Hand-over note: tracked recovery robot, after the customer visit

The customer runs uncrewed ground vehicles near the front line and loses them to mines, mud and flat batteries. They want a battery-driven tracked robot with a winch crane that drives out, hooks a dead robot, lifts one end and brings it home, so that no one has to walk there. The operator backs up until the two machines touch. We expect 100 a year.

**Recovery**
- 150 kg on the hook, with the hook's seat raised to 800 mm above ground.
- Line to reach a casualty 7 m behind the machine.
- 2.4 kN pull from a tow point on firm ground.

**Driving**
- 6 km/h, turns on the spot, climbs 20° without a load.
- 3 h at walking pace on one charge.
- Mean ground pressure below 14 kPa, unladen.
- Ground clearance of 170 mm over the middle 600 mm, and 90 mm elsewhere.

**Transport**
- At most 3.0 m long, 1.5 m wide and 1.7 m high with everything fitted, and 450 kg.

**Must fit**
- Their chargers, for 51.2 V packs.
- Their flat satellite terminal, 299 x 259 x 39 mm, protected but with a clear view of the sky.
- Their other attachments, which take M10 cross-bolts at 60 mm pitch along the vehicle. The crane must come off for them.

**Use**
- Mud, stones, rain and hosing down: IP65.
- The operator sees ahead and sees the hook, by day and night.
- An emergency stop on the machine.
- If it dies itself, one person must be able to free it for towing, without power.
- Batteries are changed in the field with the crane in place, and with no single lift over 25 kg.

## Design

**What the ground and the hook ask for**

I take 350 kg as the design mass, so the weight is 3.43 kN. At a grip of 0.7 the tracks can pull 2.4 kN, exactly what the brief wants. More motor would only spin them.

The belt's middle line runs at a radius of 170 mm on the drive wheel. Each track then needs:

- 20° climb: 1,174 N of slope plus 484 N of rolling drag (coefficient 0.15), half on each side, gives 141 N m.
- Turn on the spot: 0.7 x 3,434 x 1.12 / 4 / 1.03 = 653 N of scrub, plus 258 N of drag, gives 155 N m.
- Full tow: 1.2 kN a side gives 204 N m, before the track's own friction.

A 4.8 N m motor through 40:1 at 90% gives 173 N m rated and 346 N m peak. Climbing and turning are continuous; the full tow uses the peak. At 4,500 rpm the wheel turns at 112 rpm, or 7.2 km/h. An 8 N m spring brake on each motor gives 320 N m at the wheel, where a 20° slope asks for 100.

**Keeping the motors out of the mud**

The simplest drive puts motor and reducer in line with the drive axle. The motor is 125 mm across and the train reaches nearly to the centreline, so it would set the clearance in the middle. For 170 mm the axle must then stand at about 235 mm, with a 425 mm wheel and 28% more torque for the same pull. I keep a 330 mm wheel with its axle at 187 mm and raise the motors to 312 mm, above the floor. A 10B-1 chain, 13 to 26 teeth, runs down inside a narrow case at each hull side. Its peak pull is 346 / 0.0659 = 5.3 kN, against a breaking load of 22 kN. The reducer does the other 20:1. The cases come down to 106 mm, but the middle stays high.

The drive shaft is 42CrMo4, 30 mm thick, and runs in a bearing unit on each side of the wheel. The outer units sit on a side beam, carried from the hull by an outrigger and two webs inside the track loop.

**A track that goes on open**

An endless belt has to be worked sideways over twin wheels that stand 22 mm up on both sides of its lugs. I buy fabric-ply belting with stepped ends, lay it round and bolt the 170 mm lap under three cleats. The idler slides 36 mm forward for this and 9 mm back for wear. One row of rubber lugs both drives and guides. Two lugs sharing the peak of 2.04 kN see 0.76 MPa at their roots (42 x 32 mm each).

Mud between the wheels is the enemy of such a track, so the end wheels have spokes and a windowed ring under the lugs, and the road wheels have windows between their tyres. The road wheels have no springs: at 7 km/h I accept the jolts for fewer parts in the mud.

**Aiming the hook with the tracks**

A slewing boom could be built within the size limits, but it needs a bearing, a drive and a lock, and it brings the load over the side. The robot already turns on the spot. Luffing isn't needed either, since the rope alone lifts the hook's seat to 1,000 mm. The boom is therefore a fixed truss, rising at 17° over the rear.

The hook hangs 782 mm behind the idler axle. With the centre of mass an estimated 600 mm ahead of that axle, the front lifts at 350 x 600 / 782 = 268 kg, or 1.8 times the rated load. A load pin in the sheave and a tilt sensor in the hull stop hoisting at 1.1 times the rating, or at 70% of the tipping moment.

The top chord is 40 x 50 x 2.5 tube in S355. Its worst section is where the gussets end, 442 mm ahead of the rope: 1.62 kN x 442 mm on 5.1 cm³ is 140 MPa. The rope runs inside this tube, where nothing can snag it. The winch stands at the boom's foot and balances the overhang a little. It needs 1.47 kN x 58 mm = 85 N m on a full drum and has 370. Two posts below the boom take the contact when the robot backs against a casualty.

**Rails, hoops and the terminal**

Four tubes, two a side, carry M10 cross-holes at 60 mm pitch, 26 in each. Crane and attachments use the same holes. A bolt pulled tight would crush the thin tube, so a sleeve is welded into every hole. With sleeves only where crane, posts and hoops are bolted, 15 of the 26 would take an attachment's bolt only lightly tightened. Two hoops over the crane guard it and carry the top box. The terminal lies there under a 2 mm polycarbonate window, with nothing above it.

**Power and leads**

Two 51.2 V, 50 Ah packs hold 5.1 kWh. One large pack would break the 25 kg limit; these weigh 21 kg each. They stand on either side of the boom and lift straight up. At 6 km/h, drag takes 515 N x 1.67 m/s = 0.86 kW. With losses and electronics that is about 1.2 kW, or 4 h.

Motor controllers lie on the floor sheet, which cools them. The crane's four leads part from the hull at one deck plug, the hoops' leads at two plugs on the top box. Camera and sensor leads are clipped along the boom. The emergency stop, on the winch cover, cuts contactor, brakes and winch coils. A T-handle on the rear deck pulls one Bowden cable: its sheath works one brake lever and its wire the other, so both brakes come off and lock off.

**Making a hundred a year**

Laser, press brake, saw and lathe suit this number, with welded frames painted afterwards. Only two pieces get tools of their own: 11,200 cleats, which pay for a stamping die, and 800 tyres, which need a mould. The seats in wheel hubs and seal housings and the road axles' holes are bored or reamed after welding, because the heat would spoil them.

The hull is welded and painted first. Then come seals, bearings and end wheels, road wheels, drives through the battery opening, and tracks. Hatch, bumper and rails follow, then the crane, the hoops over it, and last the packs and their cover. All controllers and switchgear on the hull's floor sit under that cover.

**Check against the brief**

- Hook load 150 kg: not yet shown for the whole machine. On level ground the front stays down up to 268 kg and the top chord sees 140 of 355 MPa, but jolts on unsprung wheels, fatigue at the gussets' welds and the load on posts and floor have to be worked out before release. On a slope with the boom downhill the limiter may stop earlier.
- Hook seat at 800 mm: met, 1,000 mm.
- Line 7 m behind: met, about 9 m beyond the sheave: 12 m less 2.1 m in the boom and three turns left on the drum. With the rope led level aft the limiter allows only 1.0 kN; heavier pulls go to the tow eyes.
- Hooking up with nobody there: not shown. What the hook's three tines can catch on a casualty has to be agreed with the customer and tried, and a way found to get a line onto the tow eyes.
- Tow 2.4 kN: to be tested. It depends on a grip of 0.7 and exceeds the motors' rating; continuous pull is 2.0 kN less track friction.
- 6 km/h: met, 7.2. Climb: met by calculation, unladen, 141 of 173 N m. Turning unladen: met by calculation, 155 of 173 N m. With 150 kg on the hook a turn takes about 155 x 500 / 350 = 221 N m a side, which only the motors' peak gives. How long they stand such turns, and the full tow, must be calculated from their heating.
- 3 h: about 4 h calculated, to be tested.
- Ground pressure: met, 3,434 N / (2 x 1,120 x 150 mm) = 10 kPa.
- Clearance: met, 195 mm under the floor tubes and 101 mm under the drain plugs.
- Size: met, 2.56 x 1.30 x 1.48 m, with a hook tine pointing aft.
- Mass 450 kg: met at 350 kg, but a sum by groups comes nearer 390, so the first machine must be weighed. At 390 kg a turn on the spot uses the motors' whole rating.
- 25 kg lift: met, 21 kg a pack. Chargers: the voltage fits, but the plug and current of their chargers (40 A at most) are still to be asked of the customer. Emergency stop: met with the crane on.
- Hand release: fitted; the pull on its handle is to be tested.
- M10 pitch: met, with a sleeve in all 26 holes of each rail.
- Crane off for other attachments: missed as it stands. It unbolts once the hoops are off, but the front box with control board and radio, and the emergency stop, go with it, and without them the robot can't drive. Before release, the front box, the stop and the radio's aerial, now on the boom, must get mounts of their own on the hull, and the hoops, with the front camera, a lead that doesn't run along the boom. How much room this leaves for attachments has to be worked out. The model doesn't have these mounts or the new lead yet.
- Terminal: fits with clear sky; signal through the window to be tested.
- Cameras and lamps: fitted; the view of the hook at night to be tested.
- IP65: to be tested.
- Battery change with the crane on: met, but slow, with twelve cover bolts and a clamp nut.

Weak spots still open: the idler has no recoil spring, so a stone in the track loads belt and bearings directly; if a calculation shows that they can't carry it, the tensioner needs a spring. The rope bends round only 11 diameters on the drum and needs regular inspection, at an interval still to be set from its bending life. The floor, with its tubes and webs, has still to be calculated as one ring.

design.py (build123d, millimetres) builds the pieces and their assembly, and ends with product, the parts list, where each made piece names the folder of its shop programs. Its other words: bodies: what moves as one, the first standing still; joins: how the copies of a body hold; joints: a tree, each at 0 in the pose drawn; couples: gears, screws, belts and cables; rolls: how it runs on the floor; cables: drawn only; order: each copy with the way it comes from, and how far; show: about six seconds of the product at work; along: threaded on before the wire is fixed; carries: the load of its use; yearly: how many are made in a year; spec: the ratings, loads, sizes and flows of such a product; drives: what moves each axis; tools: tool points with their payload. Part 1 of 6:

FILE: design.py
"""Tracked recovery robot: a battery-driven carrier with a bolt-on winch crane. The front is toward -y, the drive axle at y = 0."""
import math
from collections import defaultdict

from build123d import *


# ---- Running gear
WHEELBASE, TRACK_X = 1120, 515  # drive axle to idler; middle of a track
END_R, ROAD_R, ROLLER_R = 165, 155, 55
BELT_W, BELT_T = 150, 10
BELT_LAP, LAP_GAP, LAP_CLEATS = 170, 0.1, (49, 50, 51)  # the belt's ends are stepped to half thickness, and bolted together under these cleats
CLEATS, CLEAT_L, CLEAT_W, CLEAT_H, CLEAT_T = 56, 140, 42, 12, 2
RIVET_D, RIVET_GRID, RIVET_PLAY, RIVET_COLLAR = 5, (116, 18), 0.2, (13, 8, 6)  # lockbolts: loose in the cleat, as tight in the belt; the collar's flange, body and height
TRACK_SCREW_L = 45  # beside each lockbolt; its end stands inside the belt, beside the wheels
LUG_W, LUG_H, LUG_BASE, LUG_TIP = 32, 22, 42, 22  # vulcanised inside the belt, one under each cleat
AXLE_Z = END_R + BELT_T + CLEAT_H
ROAD_Z = ROAD_R + BELT_T + CLEAT_H
ROAD_Y = (370, 750)
ROLLER_Y, ROLLER_Z = WHEELBASE / 2, 375
RIM_W, RIM_T, WHEEL_HALF, DISC_HALF = 25, 2, 43, 40  # twin wheels, with the belt's lugs between them
END_DISC_T, SPOKES, SPOKE_W, WINDOW_R = 2.5, 6, 26, (48, 132)
TIE_RING_T, TIE_RING_R = 1.5, WINDOW_R[1] + 1.5  # joins an end wheel's discs, so that they bear the side load of a skid turn as one
TIE_WINDOW, TIE_BAND, MUD_CORNER = (32, 25), 10, 4  # the way out for mud: a window under each lug, on either side of the band that carries the teeth
GUIDE_RING_T, GUIDE_RING_NOTCH = 1.5, 9  # the end wheels' flat guide faces for the lugs, notched over each window up to the lugs' tips
TEETH, DRIVE_PLATE_T, TOOTH_ROOT, TOOTH_TIP = 18, 8, (141, 21), (165, 9)  # on the drive wheel's tie ring: radius and width
END_HUB_D, SHAFT_D, COLLAR_D = 50, 30, 36
ROAD_DISC_T, ROAD_RIM_T, TYRE_T = 1.5, 1.5, 25
ROAD_WINDOWS, ROAD_WINDOW, ROAD_HOLES = 12, (50, 30), (6, 60, 85)  # mud passes the rim between the tyres, and leaves by the inner disc's holes: count, diameter, radius
ROAD_HUB_D, ROAD_HUB_HALF, HUB_RELIEF, SPACER_D, SPACER_L = 64, 45, (53, 7), 32, 44  # the relief between the seats: diameter, length of its ramps
SHIM = (35, 25, 1)  # DIN 988: as many as fill the gap between a road wheel and its hanger
ROAD_BEARING, ROLLER_BEARING = (25, 52, 15), (15, 35, 11)  # ISO 15 bearings 6205-2RS and 6202-2RS, sealed and greased
CLIP_GROOVE, CLIP_SLOT = 55, 2.15  # DIN 472 52 x 2
ROLLER_W, ROLLER_DISH = 94, (90, 4)
ROLLER_WAIST, ROLLER_GAP, ROLLER_SPAN, ROLLER_COLLAR = 52, 38, 60, 21
ROLLER_PLAY = 1.5  # between the roller's shoulders and its bearings, which wet nylon would otherwise push apart
ROAD_AXLE, ROLLER_AXLE, AXLE_HEAD, AXLE_PILOT, AXLE_THREAD = (32, 16), (24, 12), 10, 10, 24  # across flats and thread; lengths
PILOT_DEEP, DRILL_POINT = 14, 118  # the reamed seat of a road axle in its boss
UCF_SIDE, UCF_BOLTS, UCF_FLANGE, UCF_MIDDLE, UCF_RING = 108, 83, 14, 18, (2.1, 40.2)  # ISO 3228 unit UCF206
UCFC_D, UCFC_PCD, UCFC_FLANGE, UCFC_SPIGOT = 125, 100, 9.5, (80, 8)  # ISO 3228 piloted unit UCFC206
SEAL_HOUSING, SEAL_HOUSING_CORNER, SEAL_SEAT_DEEP, SEAL_HOUSING_TAP = (100, 20), 14, 16.5, 15  # side and thickness; depths from its outer face
SLACKEN, TAKE_UP = 36, 9  # the idler's slide, from where a run-in belt holds it; a new belt is lapped slack at its front end
ROD_EYE, ROD_L, ROD_OFF, TENSION_LUG, TENSION_LUG_Y = (20, 12), (180, 140), 20, (30, 30, 10), (925, 1006)  # DIN 444 eye bolts and their forks, inner and outer
INNER_SLIDE_T, OUTER_SLIDE_T, SLIDE_HOLE, PLATE_CORNER, SHAFT_HOLE, STUD_SLOT = 6, 12, 60, 10, 42, 12
GUIDE_BUSH = (16, 10.5, 7.5)  # on the bolts of the idler's outer unit, in the slots
SEAL, SEAL_LEAD = (30, 47, 7), (27.3, 20)  # DIN 3760 AS, and the lead-in that it asks of the shaft: diameter and angle
SEAT_TIGHT, NYLON_TIGHT = 0.015, 0.1  # what comes off the seat of a bearing that turns with its wheel, in steel (M7) and in nylon
SLIP = 0.02  # h7: what comes off a shaft that slides into its bore
WELD_GAP, DRILLED_GAP = 0.3, 0.25  # on the size of a cut or drilled hole that a welded piece passes

# ---- Hull
HULL_X, HULL_T, HULL_FRONT, HULL_REAR = 425, 3, -212, 1355
DECK_Z, DECK_T = 450, 2
BELLY_X, BELLY_Z, BELLY_T, BELLY_BEND, NOSE_Z, NOSE_ANGLE = 337, 235, 2, 4, 405, 25
FLOOR_RIB, FLOOR_RIB_T, FLOOR_RIB_Y = (60, 30), 1.5, (310, 850)  # under the packs and the controllers
FLOOR_STEP, FLOOR_STEP_Y = 10, (1010, 1028)  # the floor steps up over the idlers' slides
CHEEK_Z, CHEEK_PROUD, CHEEK_FOOT, CHEEK_T = 328, 17, (-119, 128), 3  # the chain cases, which stand out of the nose as cheeks
KEEL_T, KEEL_Z, KEEL_HALF, KEEL_REAR, KEEL_FLANGE = 2, 106, 100, 135, 22  # a case's inner wall; its sole; where its rear wall meets the floor, and laps under it
SKIRT_Z, SKIRT_STEP_Y = (140, 129), (895, 915)  # the hull side's lower edge, along the road wheels and at the idler
FRAME_TUBE = (25, 40, 1.5)
POST_Y = (35, 635, 1115)
BEAM_TUBE, BEAM_X, BEAM_Z, BEAM_Y, BEAM_PLATE_T = (40, 20, 2.5), 607, 220, (58, 1006), 8
OUTRIGGER_TUBE, OUTRIGGER_IN, CAP_W, CAP_T, HANGER_W, BEARING_PLATE_TAIL = (50, 80, 2), 372, 90, 4, 50, 72
WEB_T, WEB_Y, WEB_Z, WEB_IN, ROLLER_GUSSET_W = 3, (200, 914), (150, 280), 310, 40  # WEB_IN: how far webs and gussets run in under the floor
BOSS_D, BOSS_L, BOSS_GUSSET_T, ROLLER_BOSS_D, ROLLER_BOSS_L = 38, 42, 4, 35, 60
PAD_X, PAD_SIZE, PAD_BOLTS, PAD_DOWN = 208, (204, 34, 6), 138, 20
BUMPER_TUBE, BUMPER_Z, BUMPER_BOLT_Y = (30, 40, 2), 428, (-90, -135, -180)
BUMPER_LINE = [(HULL_X + BUMPER_TUBE[0], -60), (HULL_X + BUMPER_TUBE[0], -244), (268, -456)]  # outer face of its left half
BLIND_BOSS, SLEEVE = (18, 30, 24), {8: (14, 2.5), 10: (16, 2.5)}  # diameter, length, depth of its blind hole; tubes that keep a bolt from crushing a member
SHEET_BOSS = (25, 24, 18)  # the same, with a wider foot, for the thin sheets of belly and deck
LAMP_X, LAMP_D, LAMP_Z, LAMP_DEEP, LAMP_SCREW = 341, 80, 491, 55, 38
GUARD_W, GUARD_H, GUARD_L, GUARD_T, GUARD_CORNER, GUARD_VISOR = 90, 86, 125, 1.5, 21, 16
GUARD_TAB, GUARD_STUD_X, GUARD_STUD_Y = (22, 26, 2), 31, (-8, 117)  # a guard's feet; their studs, from the lens back
LED_D, LED_PITCH = 25, 30
LAMP_Y = (-180, 1312)  # the lenses, front and rear
REAR_GUARD_H, REAR_GUARD_Y = 63, (1175, 1262, 1332)  # its front end, and the foot and the tip of its raked rear edge
REAR_LAMP, REAR_LAMP_SCREWS, REAR_LEDS = (80, 34, 45), (66, 9), (3, 22, 24)  # width, height, depth; the screws' spacing, and from the lens; count, diameter, pitch
TOW_X, TOW_T, TOW_EYE, TOW_FOOT, TOW_DOWN = 200, 10, (30, 64), 164, 88  # the foot spans the tail from fold to fold
HATCH_SIZE, HATCH_Y, HATCH_T, HATCH_RIM, HATCH_BOLTS = (548, 234), -41, 3, 36, (102, 198)
COAMING, COAMING_Y, COAMING_H, COAMING_RIM = (640, 910), 595, 68, 36
COVER_T, COVER_SKIRT, COVER_BOLT_X, COVER_BOLT_Y = 1.5, 18, (-120, 120), (-390, -130, 130, 390)
GASKET_T, SEAL_T, SEAL_SEATED = 3, 6, 4  # sponge: under covers, which seat on the heads of their rivet nuts; in door and lid, free and squeezed

# ---- Track drives
CHAIN_PITCH, CHAIN_LINKS, CHAIN_ROLLER, CHAIN_PLATE, CHAIN_INSIDE, CHAIN_W, TOOTH_W = 15.875, 40, 10.16, 14.7, 9.65, 16.6, 9.1  # ISO 606 10B-1
WHEEL_TEETH, PINION_TEETH, CHAIN_X = 26, 13, 380
WHEEL_BOSS, PINION_BOSS, SPROCKET_SCREW = (85, 32), (47, 30), 8  # diameter, and length over the teeth; the set screw's thread and length
SPLINES, WHEEL_SPLINE, PINION_SPLINE, SPLINE_RELIEF = 6, (23, 28, 6), (21, 25, 5), 0.5  # ISO 14: minor and major diameter, width; the shaft's flat roots lie under the minor one
MOTOR_Z, BRACKET_X, BRACKET_T, BRACKET_FOOT, BRACKET_HALF, BRACKET_SLOTS, BRACKET_SLIDE = 312, 360, 5, 118, 105, (30, 164), 12
BRACKET_TOP, DRIVE_LUG, DRIVE_LUG_Z, DRIVE_LUG_BOLTS = (42, 400), (76, 74, 8), 387, 44  # half width and height; the lug under the deck that steadies it
BRACKET_NOTCH = (85, 120)  # in the foot, between its bolts
REDUCER_D, REDUCER_L, REDUCER_PILOT, REDUCER_PCD, REDUCER_RATIO = 115, 148, 80, 100, 20
MOTOR_D, MOTOR_L, MOTOR_FLANGE, MOTOR_FLANGE_T, MOTOR_PILOT, MOTOR_PCD, MOTOR_SHAFT = 125, 150, 120, 12, 110, 145, 19
BRAKE_D, BRAKE_L, BRAKE_PCD, BRAKE_SHAFT, BRAKE_DISC, BRAKE_PLATE, BRAKE_HUB = 103, 42.8, 90, 14, 7, 6, (30, 20)
BRAKE_YOKE, BRAKE_PIN, BRAKE_LEVER, BRAKE_EYE, BRAKE_SWING = (109, 12, 3), 6, (8, 105), (12, 10), 10  # the hand release: the yoke's bore, width and wall; the lever's rod and reach; degrees to free the disc
RELEASE_AT, RELEASE_STUDS, RELEASE_HOLE, RELEASE_DEEP, RELEASE_ROD, RELEASE_GRIP = (0, 1290), 44, 22, 60, 8, (70, 14, 45)  # its T-handle on the deck; the grip's width, bar and height
RELEASE_SHEATH, RELEASE_WIRE = 7, 2
MOTOR_NM, MOTOR_PEAK_NM, MOTOR_RPM, DRIVE_EFFICIENCY = 4.8, 9.6, 4500, 0.9
WHEEL_KEY, MOTOR_KEY, BRAKE_KEY = (8, 7, 90, 4), (6, 6, 25, 3.5), (5, 5, 16, 3)  # DIN 6885 A: width, height, length, depth in the shaft
DRIVE_KEYS, IDLER_KEYS = (0, 180), (0,)  # where the keys of an end wheel stand round its shaft

# ---- Rails
RAIL_TUBE, RAIL_X, RAIL_Z, RAIL_PITCH, RAIL_HOLES, RAIL_FIRST, RAIL_END = (25, 50, 1.5), 400, 532, 60, 26, -145, 25
POST_TUBE, FOOT_L, FOOT_BOLTS, FOOT_BOLT_X, FOOT_SLIDE, PLATE_T, TIE_W = (50, 50, 2), 112, 84, 366, 5, 5, 40
TIE_Y, FRONT_PLATE_Y, REAR_PLATE_Y = (-25, 575), 95, (1175, 1295, 1355)  # bolts through the rails
REAR_PLATE_WINDOW = (120, 30)

# ---- Crane
CROSS_TUBE, REAR_CROSS_Y, UNDER_CROSS_X = (50, 50, 2), 1195, 340
CHORD_TUBE, TOP_CHORD_WALL = (40, 50, 2), 2.5  # deep, wide, wall
BOOM_ANGLE, BOOM_Z, BOOM_Y = 17, 850, (-14, 1790)  # middle of the top chord: slope, height at y = 0, ends
LOWER_ANGLE, LOWER_Z, LOWER_END = 26, 548, 1380  # the same for the lower chord
CHORD_DRAIN, CHORD_DRAIN_Y = 8, 12  # in the lower chord's underside: diameter, and from its foot
WEB_TUBE, WEBS = (25, 25, 1.5), ((940, 64), (800, 150), (605, 66), (445, 148), (255, 68))  # y where each crosses half height, slope
GUSSET_Y, GUSSET_T = (1290, 1460), 3
STRUT_TUBE, STRUT_ANGLE, BRACE_ANGLE = (40, 40, 1.5), 57, 37
PUSH_X, PUSH_Y, PUSH_Z, PUSH_KNEE_ANGLE, PUSH_BAR_TUBE, PUSH_BAR_FOOT = 128, 1505, (640, 865), 28, (30, 30, 1.5), (350, 662)
SHEAVE_Y, SHEAVE_D, SHEAVE_ROOT, SHEAVE_PIN, ROPE_D = 1862, 92, 74, 20, 6
SHEAVE_GROOVE, SHEAVE_FLARE, SHEAVE_LIP, SHEAVE_FLANK, SHEAVE_PLAY = 3.2, 45, 2, 10, 0.4  # DIN 15061 groove: root radius, opening, radius of the lips; the play outlasts wet nylon's swelling
SHEAVE_SIDE_PLAY = 0.5  # to the washers that fill the head, so that a slack rope can't drop beside the sheave
PIN_HEAD, PIN_END, PIN_SLOT = (32, 24), 8, 3  # the load pin: its head; its other end, and the depth of the slot in it
PIN_SLOT_PLAY = 1  # beside the keeper in that slot: it takes up the paint and the stock's tolerances across the welded head
HEAD_PLATE_T, HEAD_PLATE_Y = 5, 1715
HEAD_PLATE_CORNERS = ((4, -28), (56, -22), (88, 28), (44, 60), (-9, 70), (-76, 54))  # about the sheave's pin
PIN_KEEPER_T, PIN_KEEPER_EDGE, PIN_KEEPER_SCREWS = 3, 8, ((30, -10), (72, 29), (28, 14))  # the plate that lies in the pin's slot
KEEPERS, KEEPER_R, KEEPER_D, KEEPER_BORE = (110, 75), 54, 10, 7  # over the sheave, clear of a rope that is led anywhere from plumb to level aft
HOOK_EYE_Z, HOOK_THROAT, HOOK_ROOT, HOOK_BAR, HOOK_T, HOOK_STEM = 905, (120, 240), 25, 28, 12, (24, 110)  # the throat's centre, out and down from the eye, and its radius
HOOK_LEG, HOOK_TINE, HOOK_TIP = 21, (19, 11), 118  # from plumb: the leg, the tine's inner and outer edge; the tips, down from the eye
HOOK_HEADING, HOOK_LIFT, HOOK_LOAD_KG, SWAGE, SWAGE_L = -66, 360, 150, (14, 6.5, 45), 35  # the barrel for the rope: outside, bore, depth; its length
STUB_H, STUB_BOLT_Z = 1350, 1322
CAMERA_SIZE, CAMERA_TILT, CAMERA_DOME, CAMERA_SHIELD = (90, 200, 90), 18, 18, (3, 25)  # the sunshield: its wall, and how far it stands over the lens
CAMERA_FLAP, CAMERA_FLAP_Y, CAMERA_SCREW_AT = (62, 36, 2), 70, (140, -26)  # the cover of its card slot, underneath; the sunshield's screws
STEM_AT, STEM_D, STEM_L, STEM_BASE, STEM_STUDS, KNUCKLE_D, KNUCKLE_REACH = (-158, 1045), 42, 84, (100, 18), 74, 48, 26  # under the top box, down to the knuckle's middle
AERIAL_AT, AERIAL_L, AERIAL_LEAN, AERIAL_TAB = (640, 850), 270, 51, (30, 40, 2)
ROPE_NOTCH = (58, 86)

# ---- Front boxes
SHELF_X, SHELF_Y, SHELF_Z, SHELF_T, RIM_TUBE = 217, (-205, 68), 793, 3, (20, 20, 1.5)
BOX_POST_TUBE, BOX_POST_Y, BOX_BOLT_Z = (25, 25, 1.5), -135, (560, 730)
STAY_Z, STAY_END_X, STAY_BOLT_Y, STAY_SLEEVE_L = 610, 242, -55, 45  # the stays splay out from the box's posts to the cross member
LEDGE, LEDGE_X, LEDGE_Z, LEDGE_RIVETS = (84, 32, 14), 234, 571, (5, 15, 553)  # length, height and lip; its middle and top; the rivets' count, pitch and height
BOX_Y, BOX_Z, SHEET_T, ROOF_LIP = (-211.5, 5), (512, 760), 1.2, 20
DOOR_Y, DOOR_DEEP, DOOR_LAP, HINGE_AT, HINGE_Z, HINGE_LUG_T, LOCK_Z, LOCK_PAD = -217, 26, 5.5, (-214, -197), (573, 700), 3, 700, (16, 30, 8)
LOCK_BOSS, LOCK_SCREW_L = (12, 2.5, 16), 25  # the tube that sets the door screw's head clear of the door: diameter, wall, length
WINCH_COVER, WINCH_COVER_Y, WINCH_COVER_LIP, WINCH_COVER_BOLT_X = (430, 186, 147), -94, 18, 135
WINCH_Y, WINCH_AXIS, WINCH_FEET, WINCH_CHEEK = -104, 73, (124, 76), 52  # the rope of the middle layer runs on the top chord's axis
DRUM_W, DRUM_CORE, DRUM_LAYERS, DRUM_FLANGE = 50, 62, 5, 140  # 12 m, bent round 11.3 diameters or more; the flanges stand 1.5 diameters over the full drum
HAWSE, HAWSE_MOUTH, HAWSE_CORNER, HAWSE_ROUND = (62, 52, 8), (44, 34), 6, 6  # on the top chord's end: it leads the turns beside the flanges into the bore
WINCH_NM, WINCH_RPM = 370, 20
STOP_TUBE, STOP_L, STOP_AT, STOP_HOLE, BOND_Z = (70, 70, 2), 68, (-105, 897), 22.5, 874

# ---- Hoops and top box
HOOP_X = 580
FRONT_HOOP = dict(tube=(50, 50, 1.5), y=1080, top=1405, corner=457, foot=755)
REAR_HOOP = dict(tube=(40, 40, 1.5), y=1240, top=1385, corner=462, foot=1055)
HOOP_KNEE_Z, SIDE_PLATE_Z, SIDE_PLATE_T, END_PLATE_T = 1038, 712, 1.2, 10
SIDE_PLATE_LAND, SIDE_RIVETS, SIDE_RIVET_EDGE = 7, (4, 5), (7, 8)  # what the side plate leaves free of each leg; its rivets on the front and rear leg, and from its sides and ends
SEAM_STRIP = (12, 1.5)
TOP_BOX, TOP_BOX_Y, TOP_BOX_Z = (424, 380, 120), 1156, 1293
LID_Z, LID_H, NECK_IN = 1430, 50, 16
WINDOW, WINDOW_T, WINDOW_LAP = (340, 300), 2, 14
HOOD_W, HOOD_H, HOOD_L, HOOD_CORNER, FRONT_CAMERA, FRONT_CAMERA_Z = 132, 108, 38, 24, (88, 36), 1344
LATCH_X, LATCH_REACH, LATCH_HOLES, CATCH, CATCH_HOLES, LATCH_RIVET_HOLE = 145, 25, (-11, -36), (35, 20), (12, 27), 4.2
VENT_AT, VENT = (150, 1246), (50, 10)  # under the top box
TERMINAL, TERMINAL_SCREW_X = (299, 259, 39), 165

# ---- Electrics: (x, y) on the belly or (x, z) on the front box's back wall, and the studs' spacing
BATTERY, BATTERY_AT, BATTERY_HANDLE = (180, 360, 220), (140, 420), (110, 40, 12, 180)  # a handle's width, height and bar, and the spacing of the two
BATTERY_PLUG, BATTERY_SOCKET, BATTERY_PLUG_Y = (60, 30, 28), (48, 18, 20), 150
CHOCK, CHOCK_PLAY, CLAMP_TUBE, CLAMP_L, CLAMP_ROD = (45, 10, 8), 0.5, (25, 25, 1.5), 360, 260  # a chock's legs, their width and height; the bar that holds both packs down
CLAMP_PAD, CLAMP_PAD_X = (110, 20), 115  # of the door's sponge, under that bar
CONTROLLER, CONTROLLER_AT, CONTROLLER_STUDS = (110, 170, 55), (225, 850), (80, 194)
CONTACTOR_AT, FUSE_AT, SHUNT_AT, SWITCHGEAR_STUDS = (0, 880), (75, 725), (-75, 725), 104
FUSE_BOX, FUSE_BOX_AT, FUSE_BOX_POSTS = (80, 60, 30), (0, 978), [(x, y) for y in (-20, 0, 20) for x in (-25, 25)]
ISOLATOR_AT, CHARGE_AT, PANEL_HOLE, PANEL_BOLTS = (120, 1220), (-120, 1220), 52, 76
CONVERTER_AT, REVERSER_AT, ROUTER_AT, UNIT_STUDS = (125, 700), (125, 590), (-30, 705), 104
BOARD, BOARD_AT, BOARD_HOLES, STANDOFF = (160, 100, 1.6), (-85, 590), (150, 90), (4.2, 12)
BOARD_PLUGS = {"supply": (58, 40), "stop": (30, 40), "router": (0, 40), "winch": (70, 5), "hull": (35, -38), "sensor": (-15, -39)}
HEADER_PEGS = (3, 12.34, 3.175)  # of the supply's Mega-Fit header: diameter, spacing, and how far they stand behind its middle
CONTACTOR, FUSE, CONVERTER, REVERSER, ROUTER, PANEL_DEEP = (70, 76, 70), (44, 80, 30), (80, 64, 24), (80, 80, 50), (80, 70, 26), 40
POWER_POST, SMALL_POST = (14, 14), (8, 8)  # terminals: diameter, height; and where they stand on each unit
BATTERY_LEADS, CONTROLLER_POSTS = (18, -18, 0), ((-30, 60), (30, 60), (0, -60), (0, 20))
CONTACTOR_POSTS, FUSE_POSTS, PANEL_POSTS, WINCH_POSTS = ((-20, 18), (20, 18), (0, -22)), ((0, -24), (0, 24)), (-13, 13), (115, 135)
CONVERTER_POSTS, REVERSER_POSTS, ROUTER_POSTS = ((20, -16), (-20, -16)), ((20, -25), (-20, -25), (20, 25), (-20, 25)), ((-25, -20), (0, -20), (25, -20))
JUNCTION, JUNCTION_AT, JUNCTION_POSTS, NETWORK_AT, CLIP_Y = (70, 80, 40), (0, 330), (40, 50), (0, 1162), (350, 580, 810, 1040)
TILT_SENSOR, TILT_SENSOR_AT, TILT_SENSOR_STUDS = (50, 40, 22), (0, 490), 64
DECK_PLUG_AT, DECK_PLUG, DECK_PLUG_STUDS, DECK_PLUG_HOLE, DECK_PLUG_DEEP = (105, 108), (120, 43, 28, 50), 142, (112, 35), 15  # the crane's connector: length, width, height of socket and hood
DECK_PLUG_LEADS, DECK_PLUG_GLAND = (42, 14, -14, -42), (20, 16, 17)  # along the hood's front; a gland's diameter, length and height on the hood
FEED_X, FEED_Y, BREATHER_X = (145, 105, 65, 25), -85, -105  # grommets in the front box's floor; the breathers of hull and front box
BOOM_GLAND_AT, AERIAL_FEED_AT, WINCH_FEED_Y, STOP_FEED_AT = (-150, 700), (-60, 655), -36, (172, -36)
TOP_FEED_AT, PIN_FEED_AT = (105, 1322), (60, 1322)  # sockets in the top box's back
BOOM_CABLE_D, PIN_CABLE_D, PIN_CLIP_Y = 9, 5, (1500, 1660)

# ---- Standard fasteners: pitch, across flats, head height, flange, rim of the flange, clearance hole
THREAD = {5: (0.8, 8, 5.4, 11.8, 1, 5.5), 6: (1, 10, 6.6, 14.2, 1.1, 6.6), 8: (1.25, 13, 8.1, 18, 1.2, 9), 10: (1.5, 15, 9.2, 22.3, 1.5, 11), 12: (1.75, 18, 11.5, 26, 1.8, 13.5)}
HOLE = {d: row[-1] for d, row in THREAD.items()}
GLAND = {12: (15, 21, 6, 8, 18, 5), 20: (25, 27, 11, 9, 26, 6)}  # EN 62444, by thread: across flats, height, bore, length of the thread, the locknut's flats and height
SMALL_GLAND, GLAND_D = GLAND
GROMMET = {12: (8, 16), 20: (15, 25)}  # by hole: bore, flange
PANEL_PLUG = {12: (15, 45), 20: (24, 55)}  # by the socket's thread: diameter, and length from the panel
RIVET_NUT, NUT_HEAD = {6: (9, 13, 18, 4.5), 8: (11, 16, 21, 5)}, 2  # closed-end rivet nuts as set: body, head, length, start of the thread; head and its sealing washer
BONDED_SEAL = (16, 10.7, 1.5)  # for M10
STUD_COLLAR, STUD_OVER = 1, 1.5  # ISO 13918 PT weld studs: the collar's height, and what it is wider than the thread
CLIP_STUD, SLIDE_STUDS = (5, 10), (30, 45)  # thread and length; lengths of the M10 studs of an inner slide
CLIP_T, CLIP_REACH, CLIP_WALL = 1.6, 13, 2.5  # a cable clip: its foot, from the stud to the cable, and its lined loop
STUD_D, STUD_L, STUD_HOLE, UNIT_FLANGE = 6, 15, 8, 3  # clinch studs, pressed flush and tight into the flat blanks, and the flanges that they hold
DOME_RIVET, DOME_RIVET_HOLE = (4.8, 2.7, 11, 7), 5  # shank, grip, head and set end
PLUG_HEAD, PLUG_DEEP = 4, 12

SIDES = (-1, 1)  # right, left
X, Y, Z = Vector(1, 0, 0), Vector(0, 1, 0), Vector(0, 0, 1)
STANDING = (Align.CENTER, Align.CENTER, Align.MIN)
HANGING = (Align.CENTER, Align.CENTER, Align.MAX)


# ================================================================ helpers
def tan(angle):
    return math.tan(math.radians(angle))


def cos(angle):
    return math.cos(math.radians(angle))


def sin(angle):
    return math.sin(math.radians(angle))


def polar(r, angle):
    return Vector(r * cos(angle), r * sin(angle))


def heading(v):
    return math.degrees(math.atan2(v.Y, v.X))


def yz(p, x=0):
    """A point of the side view, in space."""
    p = Vector(p)
    return Vector(x, p.X, p.Y)


def xz(p, y=0):
    """A point of the front view, in space."""
    p = Vector(p)
    return Vector(p.X, y, p.Y)


def grid(dx, dy, at=(0, 0)):
    return sorted({(at[0] + a * dx / 2, at[1] + b * dy / 2) for a in SIDES for b in SIDES})


def shifted(points, by):
    """The polyline that runs `by` to the left of this one."""
    points = [Vector(p) for p in points]
    lefts = [Z.cross(b - a).normalized() for a, b in zip(points, points[1:])]
    return [p + (a + b) * (by / (1 + a.dot(b))) for p, a, b in zip(points, lefts[:1] + lefts, lefts + lefts[-1:])]


def band(face_line, t, r=None):
    """Section of a folded sheet that lies to the left of face_line; r is the inside radius."""
    face, back = [Vector(p) for p in face_line], shifted(face_line, t)
    with BuildSketch() as section:
        Polygon(*face, *back[::-1], align=None)
        for before, corner, behind, after in zip(face, face[1:], back[1:], face[2:]):
            outside, inside = (corner, behind) if (corner - before).cross(after - corner).Z > 0 else (behind, corner)
            fillet(section.vertices().sort_by_distance(outside)[0], (r or t) + t)
            fillet(section.vertices().sort_by_distance(inside)[0], r or t)
    return section.sketch


def arch(w, h, corner, t):
    """Section of a hood that stands on the x axis, with its upper corners bevelled."""
    half = [(w / 2, 0), (w / 2, h - corner), (w / 2 - corner, h)]
    return band(half + [(-x, y) for x, y in half[::-1]], t)


def pan(w, d, h, t, lips=(0, 0)):
    """A folded tray, open toward +z, with lapped corners and, if given, outward lips on the walls across x and across y."""
    bend, gap = 2 * t, 0.2  # the corners' seams and reliefs are welded shut, but drawn open
    with BuildPart() as tray:
        for plane, across, along, lip in ((Plane.XZ, w, d, lips[0]), (Plane.YZ, d, w, lips[1])):
            wall = [(across / 2, 0), (across / 2, h - t), (across / 2 + lip, h - t)] if lip else [(across / 2, 0), (across / 2, h)]
            extrude(plane * band([(-x, z) for x, z in wall[::-1]] + wall, t), amount=along / 2 - bend, both=True)
        with Locations((0, 0, bend + t)):
            with GridLocations(w - t, 0, 2, 1):
                Box(t, d - 2 * (t + gap), h - bend - t - (bend + t) * any(lips), align=STANDING)
            with GridLocations(0, d - t, 1, 2):
                Box(w, t, h - bend - t - (bend + t) * any(lips), align=STANDING)
        if all(lips):  # the lips close round the corners
            with Locations((0, 0, h)):
                with GridLocations(w + lips[0] + bend, 0, 2, 1):
                    Box(lips[0] - bend, d + 2 * (bend - gap), t, align=HANGING)
                with GridLocations(0, d + lips[1] + bend, 1, 2):
                    Box(w + 2 * lips[0], lips[1] - bend, t, align=HANGING)
    return tray.part


class Member:
    """A sawn tube along its own x, whose middle line runs from a to b. Its second size lies along `flat`; cuts are the normals of mitred ends."""

    def __init__(self, section, a, b, flat, cuts=(None, None)):
        a, b = Vector(a), Vector(b)
        self.section, self.length, self.radius = section, (b - a).length, 1.5 * section[2]
        self.plane = Plane(a, x_dir=b - a, z_dir=flat)
        self.place = self.plane.location
        self.mitres = [math.degrees(math.atan(-cut.dot(self.plane.y_dir) / cut.dot(self.plane.x_dir))) if cut else 0 for cut in cuts]


def mitred(section, points, flat, ends=(None, None)):
    """The members of a frame through these points, mitred to each other."""
    ways = [(b - a).normalized() for a, b in zip(points, points[1:])]
    cuts = [ends[0], *(a + b for a, b in zip(ways, ways[1:])), ends[1]]
    return [Member(section, a, b, flat, pair) for a, b, pair in zip(points, points[1:], zip(cuts, cuts[1:]))]


def tube(member, holes=()):
    """holes: (point in the product, direction, diameter); each is drilled from that point on."""
    w, h, wall = member.section
    with BuildPart() as piece:
        with BuildSketch(Plane.YZ.offset(-w)):
            RectangleRounded(w, h, member.radius)
            RectangleRounded(w - 2 * wall, h - 2 * wall, member.radius - wall, mode=Mode.SUBTRACT)
        extrude(amount=member.length + 2 * w)
        for x, mitre, keep in zip((0, member.length), member.mitres, (Keep.TOP, Keep.BOTTOM)):
            split(bisect_by=Plane((x, 0, 0), z_dir=(1, -tan(mitre), 0)), keep=keep)
        for d in {hole[2] for hole in holes}:
            with Locations(*[member.place.inverse() * facing(p, way) for p, way, size in holes if size == d]):
                Cylinder(d / 2, 2 * max(w, h), align=STANDING, mode=Mode.SUBTRACT)
    return piece.part


def turned(*outline):
    """A round piece about z from its half section, (radius, z) all the way round."""
    with BuildPart() as piece:
        with BuildSketch(Plane.XZ):
            Polygon(*outline, align=None)
        revolve(axis=Axis.Z)
    return piece.part


def sleeve(outer, inner, length, edge=0.5):
    with BuildPart() as piece:
        Cylinder(outer / 2, length, align=STANDING)
        Cylinder(inner / 2, length, align=STANDING, mode=Mode.SUBTRACT)
        chamfer(piece.edges().filter_by(GeomType.CIRCLE), edge)
    return piece.part


def keyseat(key, shaft_d, z):
    """The room of a parallel key on the +x side of a shaft along z."""
    with BuildPart() as seat:
        with BuildSketch(Plane.YZ.offset(shaft_d / 2 - key[3])):
            with Locations((0, z)):
                SlotOverall(key[2], key[0], rotation=90)
        extrude(amount=key[1])
    return seat.part


def keyway_top(key, bore):
    return bore / 2 + key[1] - key[3] + 0.3


def keyed_bore(key, bore):
    with BuildSketch() as section:
        Circle(bore / 2)
        Rectangle(keyway_top(key, bore), key[0], align=(Align.MIN, Align.CENTER))
    return section.sketch


def splined(spline, play=0):
    """The section of a straight-sided spline, with a tooth toward +x."""
    minor, major, width = (size - play for size in spline)
    with BuildSketch() as section:
        with PolarLocations(0, SPLINES // 2, angular_range=180):
            Rectangle(2 * major, width)
        Circle(major / 2, mode=Mode.INTERSECT)
        Circle(minor / 2)
    return section.sketch


def facing(point, way, x_dir=None):
    """A place whose z points this way."""
    way = Vector(way)
    return Plane(point, x_dir=x_dir or (Y if abs(way.normalized().X) > 0.99 else X - way * (way.X / way.dot(way))), z_dir=way).location


def outward(s, x, y, z, turn=90):
    """On side s, with z pointing away from the robot's middle and x at this angle in the side view."""
    return facing((s * x, y, z), X * s, yz(polar(1, turn)))


def inward(s, x, y, z, turn=90):
    return facing((s * x, y, z), X * -s, yz(polar(1, turn)))


def upright(s, inner, t, y=0, z=0):
    """The place of a plate that is drawn in the side view and stands from `inner` outward on side s."""
    return facing((inner if s > 0 else -inner - t, y, z), X, Y)


def both(place):
    """The mirror image on the right of a place on the left, and that place: for a piece that is symmetric about its own xy plane."""
    plane = Plane(place)
    origin, x_dir, z_dir = (Vector(-v.X, v.Y, v.Z) for v in (plane.origin, plane.x_dir, plane.z_dir))
    return [facing(origin, -z_dir, x_dir), place]


# ================================================================ places worked out from the sizes
HULL_TOP, FLOOR_Z, HULL_IN = DECK_Z - DECK_T, BELLY_Z + BELLY_T, HULL_X - HULL_T
NOSE_DOWN, NOSE_OUT = polar(1, NOSE_ANGLE - 90), polar(1, NOSE_ANGLE - 180)
NOSE_TOP = Vector(HULL_FRONT, NOSE_Z)
PAD_AT = NOSE_TOP + NOSE_DOWN * PAD_DOWN


def nose(z):
    """On the sloping nose, at this height."""
    return NOSE_TOP + NOSE_DOWN * ((NOSE_Z - z) / cos(NOSE_ANGLE))


def tail(p):
    """The tail mirrors the nose."""
    return Vector(HULL_FRONT + HULL_REAR - p.X, p.Y)


CHEEK_TOP, HULL_CORNER = nose(CHEEK_Z), Vector(HULL_FRONT, HULL_TOP)
BELLY_LINE = [HULL_CORNER, NOSE_TOP, nose(BELLY_Z), (FLOOR_STEP_Y[0], BELLY_Z), (FLOOR_STEP_Y[1], BELLY_Z + FLOOR_STEP), tail(nose(BELLY_Z + FLOOR_STEP)), tail(NOSE_TOP), tail(HULL_CORNER)]
KEEL_LINE = [Vector(p) for p in (CHEEK_TOP - NOSE_OUT * BELLY_T, CHEEK_TOP + NOSE_OUT * CHEEK_PROUD, CHEEK_FOOT, (-KEEL_HALF, KEEL_Z), (KEEL_HALF, KEEL_Z), (KEEL_REAR, BELLY_Z - CHEEK_T))]
FRAME_Z = HULL_TOP - FRAME_TUBE[1] / 2
BEAM_IN = BEAM_X - BEAM_PLATE_T
BOSS_X = TRACK_X - 1.5 * SPACER_L - ROAD_BEARING[2]
ROLLER_BOSS_X = TRACK_X - ROLLER_SPAN / 2 - ROLLER_BEARING[2]
END_HUB_X = HULL_X + UCF_RING[1]
END_HUB_L = 2 * (TRACK_X - END_HUB_X)
SHIMS = round((BEAM_IN - TRACK_X - (TRACK_X - BOSS_X)) / SHIM[2])
SEAL_HOUSING_X = HULL_X + UCFC_SPIGOT[1]  # its outer face
SEAL_X = SEAL_HOUSING_X - SEAL_SEAT_DEEP
KEEL_W = HULL_IN - BELLY_X - KEEL_T
ROD_Z = AXLE_Z - UCF_BOLTS / 2
SPLINE_X = CHAIN_X - TOOTH_W / 2 + WHEEL_BOSS[1]  # the outer end of the chain wheel, and of the shaft's full splines
SPLINE_ROOT = WHEEL_SPLINE[0] / 2 - SPLINE_RELIEF
SPLINE_GAP = 2 * (SPLINE_ROOT - (WHEEL_SPLINE[2] / 2 - SLIP) / sin(180 / SPLINES)) * tan(180 / SPLINES)  # between two teeth, at the root
SEAL_LAND_X = SEAL_X - 0.8  # the top of the lead-in
REDUCER_X = BRACKET_X - BRACKET_T
MOTOR_X = REDUCER_X - REDUCER_L
BRAKE_X = MOTOR_X - MOTOR_L
BRAKE_BODY_Z = BRAKE_DISC + BRAKE_PLATE + 0.2  # from the motor's end, as the yoke's pins are
BRAKE_PIN_Z = (BRAKE_BODY_Z + BRAKE_L) / 2
RELEASE_PULL = round(2 * BRAKE_LEVER[1] * sin(BRAKE_SWING))

WHEEL_PITCH_R, PINION_PITCH_R = (CHAIN_PITCH / 2 / sin(180 / teeth) for teeth in (WHEEL_TEETH, PINION_TEETH))
CHAIN_SPAN = CHAIN_PITCH * CHAIN_LINKS / 4
for _ in range(20):  # the distance at which the chain closes
    CHAIN_TAPER = math.degrees(math.asin((WHEEL_PITCH_R - PINION_PITCH_R) / CHAIN_SPAN))
    CHAIN_RUN = (CHAIN_LINKS - (WHEEL_TEETH + PINION_TEETH) / 2 - (WHEEL_TEETH - PINION_TEETH) * CHAIN_TAPER / 180) / 2  # pitches in each straight run
    CHAIN_SPAN = CHAIN_RUN * CHAIN_PITCH / cos(CHAIN_TAPER)
CHAIN_RISE = math.degrees(math.asin((MOTOR_Z - AXLE_Z) / CHAIN_SPAN))
MOTOR_Y = CHAIN_SPAN * cos(CHAIN_RISE)
SHAFT_TURN = CHAIN_RISE + 90 - CHAIN_TAPER  # a tooth gap of each sprocket lies under a roller
PINION_TURN = SHAFT_TURN - (math.ceil(CHAIN_RUN) - CHAIN_RUN) * 360 / PINION_TEETH
KEY_TURN = SHAFT_TURN + round((270 - SHAFT_TURN) * WHEEL_TEETH / 360) * 360 / WHEEL_TEETH  # the chain wheel's set screw faces down
DRAIN_X, DRAIN_Y = CHAIN_X + WHEEL_BOSS[1] / 2, round((KEEL_Z - AXLE_Z) / tan(KEY_TURN))  # a key reaches that screw through the outer of a chain case's two drains
DRAIN_AT = [Vector(DRAIN_Y, KEEL_Z, z) for z in (DRAIN_X - BELLY_X - KEEL_T, HULL_IN - DRAIN_X)]  # on the cheek strip
DRIVE_RATIO = REDUCER_RATIO * WHEEL_TEETH / PINION_TEETH

TOP_SLOPE = heading(Vector(ROLLER_Y, ROLLER_Z - AXLE_Z)) - math.degrees(math.asin((END_R - ROLLER_R) / math.hypot(ROLLER_Y, ROLLER_Z - AXLE_Z)))
BELT_TURNS = [(Vector(ROLLER_Y, ROLLER_Z), ROLLER_R, 90, 90 + TOP_SLOPE), (Vector(0, AXLE_Z), END_R, 90 + TOP_SLOPE, 270),
              (Vector(WHEELBASE, AXLE_Z), END_R, 270, 450 - TOP_SLOPE), (Vector(ROLLER_Y, ROLLER_Z), ROLLER_R, 450 - TOP_SLOPE, 450)]  # centre, radius, from, to


def belt_stations():
    """The point of each cleat on the belt's inner face, in the side view, and the angle that points out of the loop there."""
    stretches = []  # length on the belt's middle line, start point, centre of an arc or end point of a straight run, radius (0 if straight), angle at the start and at the end
    for (centre, r, a, b), following in zip(BELT_TURNS, BELT_TURNS[1:] + [None]):
        stretches.append(((r + BELT_T / 2) * math.radians(b - a), centre + polar(r, a), centre, r, a, b))
        if following:
            start, end = centre + polar(r, b), following[0] + polar(following[1], b)
            stretches.append(((end - start).length, start, end, 0, b, b))
    pitch, stations = sum(row[0] for row in stretches) / CLEATS, []
    for k in range(CLEATS):
        along = (k + 0.5) * pitch
        for length, start, other, r, a, b in stretches:
            if along <= length:
                angle = a + (b - a) * along / length
                point = other + polar(r, angle) if r else start + (other - start) * (along / length)
                on_ground = abs(angle - 270) < 5
                stations.append((Vector(point.X, AXLE_Z - END_R), 270) if on_ground else (point, angle))
                break
            along -= length
    return stations


STATIONS = belt_stations()
CLEAT_PLACES = [facing(yz(p), yz(polar(1, angle)), X) for p, angle in STATIONS]
LOCKBOLT_AT, TRACK_SCREW_AT = (grid(RIVET_GRID[0], 0, (0, end * RIVET_GRID[1] / 2)) for end in SIDES)
TOOTH_TURN = min((angle for _, angle in STATIONS), key=lambda a: abs(a - 180)) + 180 / TEETH  # the teeth stand between the lugs

RAIL_IN, RAIL_MID, RAIL_TOP = RAIL_X - RAIL_TUBE[0], RAIL_Z + RAIL_TUBE[1], RAIL_Z + 2 * RAIL_TUBE[1]
LOWER_RAIL_Z, UPPER_RAIL_Z = RAIL_Z + RAIL_TUBE[1] / 2, RAIL_MID + RAIL_TUBE[1] / 2
RAIL_HOLE_Y = [RAIL_FIRST + k * RAIL_PITCH for k in range(RAIL_HOLES)]
POST_X, CROSS_X = RAIL_X - POST_TUBE[0] / 2, RAIL_IN - PLATE_T
MAST_Y, CROSS_FRONT, CROSS_BACK = POST_Y[0], POST_Y[0] - CROSS_TUBE[0] / 2, POST_Y[0] + CROSS_TUBE[0] / 2
CHORD_X = CHORD_TUBE[1] / 2
BOOM_WAY, BOOM_UP, LOWER_UP = (yz(polar(1, angle)) for angle in (BOOM_ANGLE, BOOM_ANGLE + 90, LOWER_ANGLE + 90))


def boom(y, face=0):
    """On the top chord: its middle (0), top (1) or underside (-1)."""
    return Vector(0, y, BOOM_Z + y * tan(BOOM_ANGLE) + face * CHORD_TUBE[0] / 2 / cos(BOOM_ANGLE))


def lower(y, face=0):
    return Vector(0, y, LOWER_Z + y * tan(LOWER_ANGLE) + face * CHORD_TUBE[0] / 2 / cos(LOWER_ANGLE))


def reach(start, way, point, normal):
    """Where the line from start meets a plane."""
    return start + way * ((point - start).dot(normal) / way.dot(normal))


def web(y, slope):
    middle, way = (boom(y, -1) + lower(y, 1)) / 2, yz(polar(1, slope))
    return Member(WEB_TUBE, reach(middle, way, lower(0, 1), LOWER_UP), reach(middle, way, boom(0, -1), BOOM_UP), X, (LOWER_UP, BOOM_UP))


def leaning(y, toe, angle, point, normal):
    """A tube that rises inward from the rails' top, with its outer edge at x = toe, up to a plane."""
    foot = Vector(toe - STRUT_TUBE[0] / 2 / sin(angle), y, RAIL_TOP)
    return Member(STRUT_TUBE, foot, reach(foot, xz(polar(1, 180 - angle)), point, normal), Y, (Z, normal))

def hoop(size):
    """The left half of a hoop, from its knee up and over: upright, corner piece and the top tube."""
    slant = size["top"] - (HOOP_X - size["corner"])
    line = shifted([(HOOP_X, HOOP_KNEE_Z), (HOOP_X, slant), (size["corner"], size["top"]), (-size["corner"], size["top"]), (-HOOP_X, slant)], size["tube"][0] / 2)
    return mitred(size["tube"], [xz(p, size["y"]) for p in line], Y)[:3]


def hoop_foot(size):
    return Member(size["tube"], (RAIL_X + END_PLATE_T, size["foot"], LOWER_RAIL_Z), (HOOP_X - PLUG_HEAD, size["foot"], LOWER_RAIL_Z), Z)


def hoop_leg(size, *bends):
    half = size["tube"][0] / 2
    line = [(size["foot"], LOWER_RAIL_Z + half), *bends, (size["y"], HOOP_KNEE_Z)]
    return mitred(size["tube"], [yz(p, HOOP_X - half) for p in line], X, (Z, Z))


SIDE_TUBE = Member(FRAME_TUBE, (HULL_IN - FRAME_TUBE[0] / 2, HULL_FRONT + BELLY_T, FRAME_Z), (HULL_IN - FRAME_TUBE[0] / 2, HULL_REAR - BELLY_T, FRAME_Z), Z)
DECK_TUBE = Member(FRAME_TUBE, (FRAME_TUBE[0] - HULL_IN, 0, FRAME_Z), (HULL_IN - FRAME_TUBE[0], 0, FRAME_Z), Z)
OUTRIGGER_Z = BEAM_Z - OUTRIGGER_TUBE[1] / 2
OUTRIGGER = Member(OUTRIGGER_TUBE, (OUTRIGGER_IN, ROLLER_Y, OUTRIGGER_Z), (BEAM_X - CAP_T, ROLLER_Y, OUTRIGGER_Z), Z)
FLOOR_TUBE = Member(FRAME_TUBE, *[(s * HULL_IN, 0, BELLY_Z - FRAME_TUBE[1] / 2) for s in SIDES], Z)
SIDE_BEAM = Member(BEAM_TUBE, *[(BEAM_X - BEAM_TUBE[1] / 2, y, BEAM_Z + BEAM_TUBE[0] / 2) for y in BEAM_Y], X)
BUMPER_MIDDLE = [p + Z * BUMPER_Z for p in shifted(BUMPER_LINE + [(-x, y) for x, y in BUMPER_LINE[::-1]], -BUMPER_TUBE[0] / 2)]
BUMPER_ARM, BUMPER_WING, BUMPER_BAR = mitred(BUMPER_TUBE, BUMPER_MIDDLE, Z)[:3]
POST = Member(POST_TUBE, (POST_X, 0, DECK_Z + PLATE_T), (POST_X, 0, RAIL_Z - CAP_T), X)
RAIL = Member(RAIL_TUBE, (0, RAIL_FIRST - RAIL_END, 0), (0, RAIL_HOLE_Y[-1] + RAIL_END, 0), Z)
CROSS_MEMBER = Member(CROSS_TUBE, (-CROSS_X, 0, UPPER_RAIL_Z), (CROSS_X, 0, UPPER_RAIL_Z), Z)
UNDER_CROSS = Member(FRONT_HOOP["tube"], (-UNDER_CROSS_X, MAST_Y, LOWER_RAIL_Z), (UNDER_CROSS_X, MAST_Y, LOWER_RAIL_Z), Z)
MAST = Member(CROSS_TUBE, (0, MAST_Y, RAIL_TOP), boom(MAST_Y, -1), X, (None, BOOM_UP))
TOP_CHORD = Member((*CHORD_TUBE[:2], TOP_CHORD_WALL), boom(BOOM_Y[0]), boom(BOOM_Y[1]), X)
LOWER_CHORD = Member(CHORD_TUBE, lower(CROSS_BACK), lower(LOWER_END), X, (Y, None))
TRUSS_WEBS = [web(*row) for row in WEBS]
SHELF_UNDER = SHELF_Z - SHELF_T
BRACE = leaning(MAST_Y, RAIL_IN, BRACE_ANGLE, Z * SHELF_UNDER, Z)
STRUT = leaning(REAR_CROSS_Y, RAIL_X, STRUT_ANGLE, X * CHORD_X, X)
STRUT_BACK = Y * (REAR_CROSS_Y + STRUT_TUBE[1] / 2)
PUSH_KNEE_AT = Vector(PUSH_X, PUSH_Y, PUSH_Z[1])
PUSH_POST, PUSH_KNEE = mitred(STRUT_TUBE, [Vector(PUSH_X, PUSH_Y, PUSH_Z[0]), PUSH_KNEE_AT, reach(PUSH_KNEE_AT, yz(polar(1, 180 - PUSH_KNEE_ANGLE)), STRUT_BACK, Y)], X, (None, Y))
PUSH_BAR = Member(PUSH_BAR_TUBE, (PUSH_X, PUSH_Y - STRUT_TUBE[0] / 2, PUSH_BAR_FOOT[1]), xz(PUSH_BAR_FOOT) + STRUT_BACK, Z, (Y, Y))
ROPE_R = (SHEAVE_ROOT + ROPE_D) / 2
SHEAVE_AT = boom(SHEAVE_Y) - Z * (ROPE_R / cos(BOOM_ANGLE))
HOOK_AT = Vector(0, SHEAVE_Y + ROPE_R, HOOK_EYE_Z)
HOOK_DROP = HOOK_THROAT[1] + HOOK_ROOT + HOOK_BAR
DRUM_AT = Vector(0, WINCH_Y, SHELF_Z + WINCH_AXIS)
DRUM_WOUND = DRUM_CORE + (2 * DRUM_LAYERS - 1) * ROPE_D  # through the middle of the top layer
RIM_Z, RIM_X = SHELF_UNDER - RIM_TUBE[1] / 2, SHELF_X - RIM_TUBE[0] / 2
FRONT_RIM = Member(RIM_TUBE, (-SHELF_X, SHELF_Y[0] + RIM_TUBE[0] / 2, RIM_Z), (SHELF_X, SHELF_Y[0] + RIM_TUBE[0] / 2, RIM_Z), Z)
SIDE_RIM = Member(RIM_TUBE, (RIM_X, SHELF_Y[0] + RIM_TUBE[0], RIM_Z), (RIM_X, SHELF_Y[1], RIM_Z), Z)
BOX_X = SHELF_X - BOX_POST_TUBE[0]
WALL_X = BOX_X - NUT_HEAD
BOX_POST_X, BOX_BAR_Z = SHELF_X - BOX_POST_TUBE[0] / 2, BOX_Z[0] - BOX_POST_TUBE[0] / 2
BOX_POST, BOX_BAR = mitred(BOX_POST_TUBE, [xz(p, BOX_POST_Y) for p in ((BOX_POST_X, SHELF_UNDER - RIM_TUBE[1]), (BOX_POST_X, BOX_BAR_Z), (-BOX_POST_X, BOX_BAR_Z), (-BOX_POST_X, RIM_Z))], Y)[:2]
STAY = Member(RIM_TUBE, (BOX_POST_X, BOX_POST_Y + BOX_POST_TUBE[0] / 2, STAY_Z), (STAY_END_X, CROSS_FRONT, STAY_Z), Z, (Y, Y))
LEDGE_RIVET_AT = [((k - (LEDGE_RIVETS[0] - 1) / 2) * LEDGE_RIVETS[1], LEDGE_RIVETS[2]) for k in range(LEDGE_RIVETS[0])]
LEDGE_RIVET_PLACES = [facing((s * LEDGE_X + x, CROSS_FRONT - SHEET_T, z), -Y) for s in SIDES for x, z in LEDGE_RIVET_AT]
HINGE_ARM = Member(RIM_TUBE, (HINGE_AT[0], HINGE_AT[1] - RIM_TUBE[0] / 2, 0), (HINGE_AT[0], BOX_POST_Y - BOX_POST_TUBE[0] / 2, 0), Z)
STOP_HOUSING = Member(STOP_TUBE, yz(STOP_AT, WINCH_COVER[0] / 2), yz(STOP_AT, WINCH_COVER[0] / 2 + STOP_L), Z)
TOP_BOX_REAR = TOP_BOX_Y + TOP_BOX[1] / 2
TOP_FEED_PLACE, PIN_FEED_PLACE = (facing(xz(at, TOP_BOX_REAR), Y) for at in (TOP_FEED_AT, PIN_FEED_AT))
STUB_Y = TOP_BOX_REAR + STRUT_TUBE[0] / 2
STUB = Member(STRUT_TUBE, boom(STUB_Y, 1), (0, STUB_Y, STUB_H), X, (BOOM_UP, None))
FRONT_UPRIGHT, FRONT_CORNER, FRONT_TOP = hoop(FRONT_HOOP)
REAR_UPRIGHT, REAR_CORNER, REAR_TOP = hoop(REAR_HOOP)
FRONT_FOOT, REAR_FOOT = hoop_foot(FRONT_HOOP), hoop_foot(REAR_HOOP)
FRONT_LEG, = hoop_leg(FRONT_HOOP)
REAR_SHIN, REAR_LEG = hoop_leg(REAR_HOOP, (REAR_HOOP["foot"], SIDE_PLATE_Z))
PACKER = Member(RIM_TUBE, *[(s * (TERMINAL_SCREW_X + RIM_TUBE[0]), REAR_HOOP["y"], REAR_HOOP["top"] + RIM_TUBE[1] / 2) for s in SIDES], Z)


def on_leg(leg, z, inset=0):
    """In the side view: on the side plate's edge over this leg, or so far in from it."""
    away = leg.plane.y_dir * math.copysign(1, leg.plane.y_dir.Y) * (-1 if leg is FRONT_LEG else 1)
    point = reach(leg.plane.origin + away * (leg.section[0] / 2 - SIDE_PLATE_LAND - inset), leg.plane.x_dir, Z * z, Z)
    return Vector(point.Y, point.Z)


def leg_rivets(leg, count):
    side, end = SIDE_RIVET_EDGE
    return [on_leg(leg, SIDE_PLATE_Z + end + k * (HOOP_KNEE_Z - SIDE_PLATE_Z - 2 * end) / (count - 1), side) for k in range(count)]


FRONT_RIVET_AT, REAR_RIVET_AT = (leg_rivets(leg, count) for leg, count in zip((FRONT_LEG, REAR_LEG), SIDE_RIVETS))
SEAM_RIVET_AT = [(FRONT_RIVET_AT[k] + REAR_RIVET_AT[k]) / 2 for k in (0, -1)]
HATCH_BOLT_AT = [(HATCH_BOLTS[0] * (k - 2.5), HATCH_Y + s * HATCH_BOLTS[1] / 2) for s in SIDES for k in range(6)] + grid(5 * HATCH_BOLTS[0], 0, (0, HATCH_Y))
COVER_BOLT_AT = ([(s * (COAMING[0] - COAMING_RIM) / 2, COAMING_Y + y) for s in SIDES for y in COVER_BOLT_Y]
                 + [(x, COAMING_Y + s * (COAMING[1] - COAMING_RIM) / 2) for s in SIDES for x in COVER_BOLT_X])
FOOT_BOLT_AT = [(s * FOOT_BOLT_X, y + end * FOOT_BOLTS / 2) for s in SIDES for y in POST_Y for end in SIDES]
LAMP_LEAD_AT = [(s * LAMP_X, y - way * (LAMP_DEEP + 35)) for y, way in zip(LAMP_Y, SIDES) for s in SIDES]
BRACKET_BOLT_AT = grid(*BRACKET_SLOTS, (BRACKET_X - BRACKET_FOOT + BRACKET_SLOTS[0] + 3, MOTOR_Y))
PAD_BOLT_X = [s * PAD_X + end * PAD_BOLTS / 2 for s in SIDES for end in SIDES]
WINCH_COVER_BOLT_AT = grid(2 * WINCH_COVER_BOLT_X, WINCH_COVER[1] + WINCH_COVER_LIP + 3, (0, WINCH_COVER_Y))
BOX_BOLT_AT = [(BOX_POST_Y, z) for z in BOX_BOLT_Z] + [(STAY_BOLT_Y, STAY_Z)]
BOX_MID_Z, BOX_H = sum(BOX_Z) / 2, BOX_Z[1] - BOX_Z[0]
BOX_PLACE = facing((0, BOX_Y[1], BOX_MID_Z), -Y, X)
DOOR_PLACE = facing((0, DOOR_Y, BOX_MID_Z), Y, X)
DOOR_X, LOCK_Y = WALL_X + LOCK_PAD[2] + SHEET_T, DOOR_Y + DOOR_DEEP - 10
TOP_BOX_PLACE = Pos(0, TOP_BOX_Y, TOP_BOX_Z)
LID_PLACE = facing((0, TOP_BOX_Y, LID_Z + LID_H), -Z, X)
WINCH_COVER_PLACE = facing((0, WINCH_COVER_Y, SHELF_Z + WINCH_COVER[2]), -Z, X)
COAMING_TOP = DECK_Z + COAMING_H
COAMING_PLACE, COVER_PLACE = (facing((0, COAMING_Y, z), -Z, X) for z in (COAMING_TOP, COAMING_TOP + NUT_HEAD + COVER_T))
LATCH_PLACES = [facing((x, TOP_BOX_Y + way * TOP_BOX[1] / 2, LID_Z - LATCH_REACH), Y * way, Z) for way in SIDES for x in (-LATCH_X, LATCH_X)]
LATCH_RIVETS = [p * Pos(x, 0, 0) for p in LATCH_PLACES for x in LATCH_HOLES]
CATCH_RIVETS = [p * Pos(LATCH_REACH + x, 0, 0) for p in LATCH_PLACES for x in CATCH_HOLES]
FRONT_CAMERA_PLACE = facing((0, TOP_BOX_Y - TOP_BOX[1] / 2, FRONT_CAMERA_Z), -Y, X)
FRONT_CAMERA_SCREWS = [(s * 28, -24) for s in SIDES]
STEM_PLACE = facing((*STEM_AT, TOP_BOX_Z), -Z, X)
CAMERA_PLACE = Pos(*STEM_AT, TOP_BOX_Z - STEM_L) * Rot(-CAMERA_TILT, 0, 0) * Pos(0, KNUCKLE_REACH, 0)
GUARD_PLACES = [Pos(s * LAMP_X, LAMP_Y[0], DECK_Z) for s in SIDES]
GUARD_STUD_AT = [(s * GUARD_STUD_X, y) for y in GUARD_STUD_Y for s in SIDES]
REAR_LAMP_Z = DECK_Z + REAR_GUARD_H - GUARD_T - REAR_LAMP[1] / 2
REAR_LAMP_SCREW_AT = grid(REAR_LAMP_SCREWS[0], 0, (0, LAMP_Y[1] - REAR_LAMP_SCREWS[1]))
REAR_LAMP_TAPS = [facing((s * REAR_LAMP_SCREWS[0] / 2, REAR_LAMP[1] / 2, -REAR_LAMP_SCREWS[1]), Y) for s in SIDES]
TOP_BOX_RIM_Z = TOP_BOX_Z + TOP_BOX[2]
NECK = (TOP_BOX[0] - 2 * NECK_IN, TOP_BOX[1] - 2 * NECK_IN, LID_Z + LID_H - SEAL_SEATED - TOP_BOX_RIM_Z - 2 * SHEET_T)
TERMINAL_SCREW_AT = [(s * TERMINAL_SCREW_X, size["y"], FRONT_HOOP["top"]) for size in (FRONT_HOOP, REAR_HOOP) for s in SIDES]
WINCH_BOLT_AT = grid(*WINCH_FEET, (0, WINCH_Y))
PANEL_BOLT_AT = [point for at in (ISOLATOR_AT, CHARGE_AT) for point in grid(PANEL_BOLTS, 0, at)] + grid(DECK_PLUG_STUDS, 0, DECK_PLUG_AT) + grid(RELEASE_STUDS, 0, RELEASE_AT)
DECK_STUD_AT = PANEL_BOLT_AT + [(s * LAMP_X + x, LAMP_Y[0] + y) for s in SIDES for x, y in GUARD_STUD_AT]
PAD_BOLT_PLACES = [facing(yz(PAD_AT, x), yz(NOSE_OUT), X) for x in PAD_BOLT_X]
UCF_BOLT_AT = grid(UCF_BOLTS, UCF_BOLTS)
UCFC_BOLT_AT, REDUCER_BOLT_AT, MOTOR_BOLT_AT = ([polar(pcd / 2, 45 + 90 * k) for k in range(4)] for pcd in (UCFC_PCD, REDUCER_PCD, MOTOR_PCD))
BRAKE_BOLT_AT = [polar(BRAKE_PCD / 2, 60 + 120 * k) for k in range(3)]
GRUB_PLACES = [facing(polar((SHAFT_D - SLIP) / 2 + 5, angle) + Z * (UCF_RING[1] - 5), polar(1, angle), Z) for angle in (-60, 60)]
KEEPER_AT = [polar(KEEPER_R, angle) for angle in KEEPERS]
STOP_PLACE = facing(yz(STOP_AT, (WINCH_COVER[0] + STOP_L) / 2) + Y * (STOP_TUBE[0] / 2), Y, X)
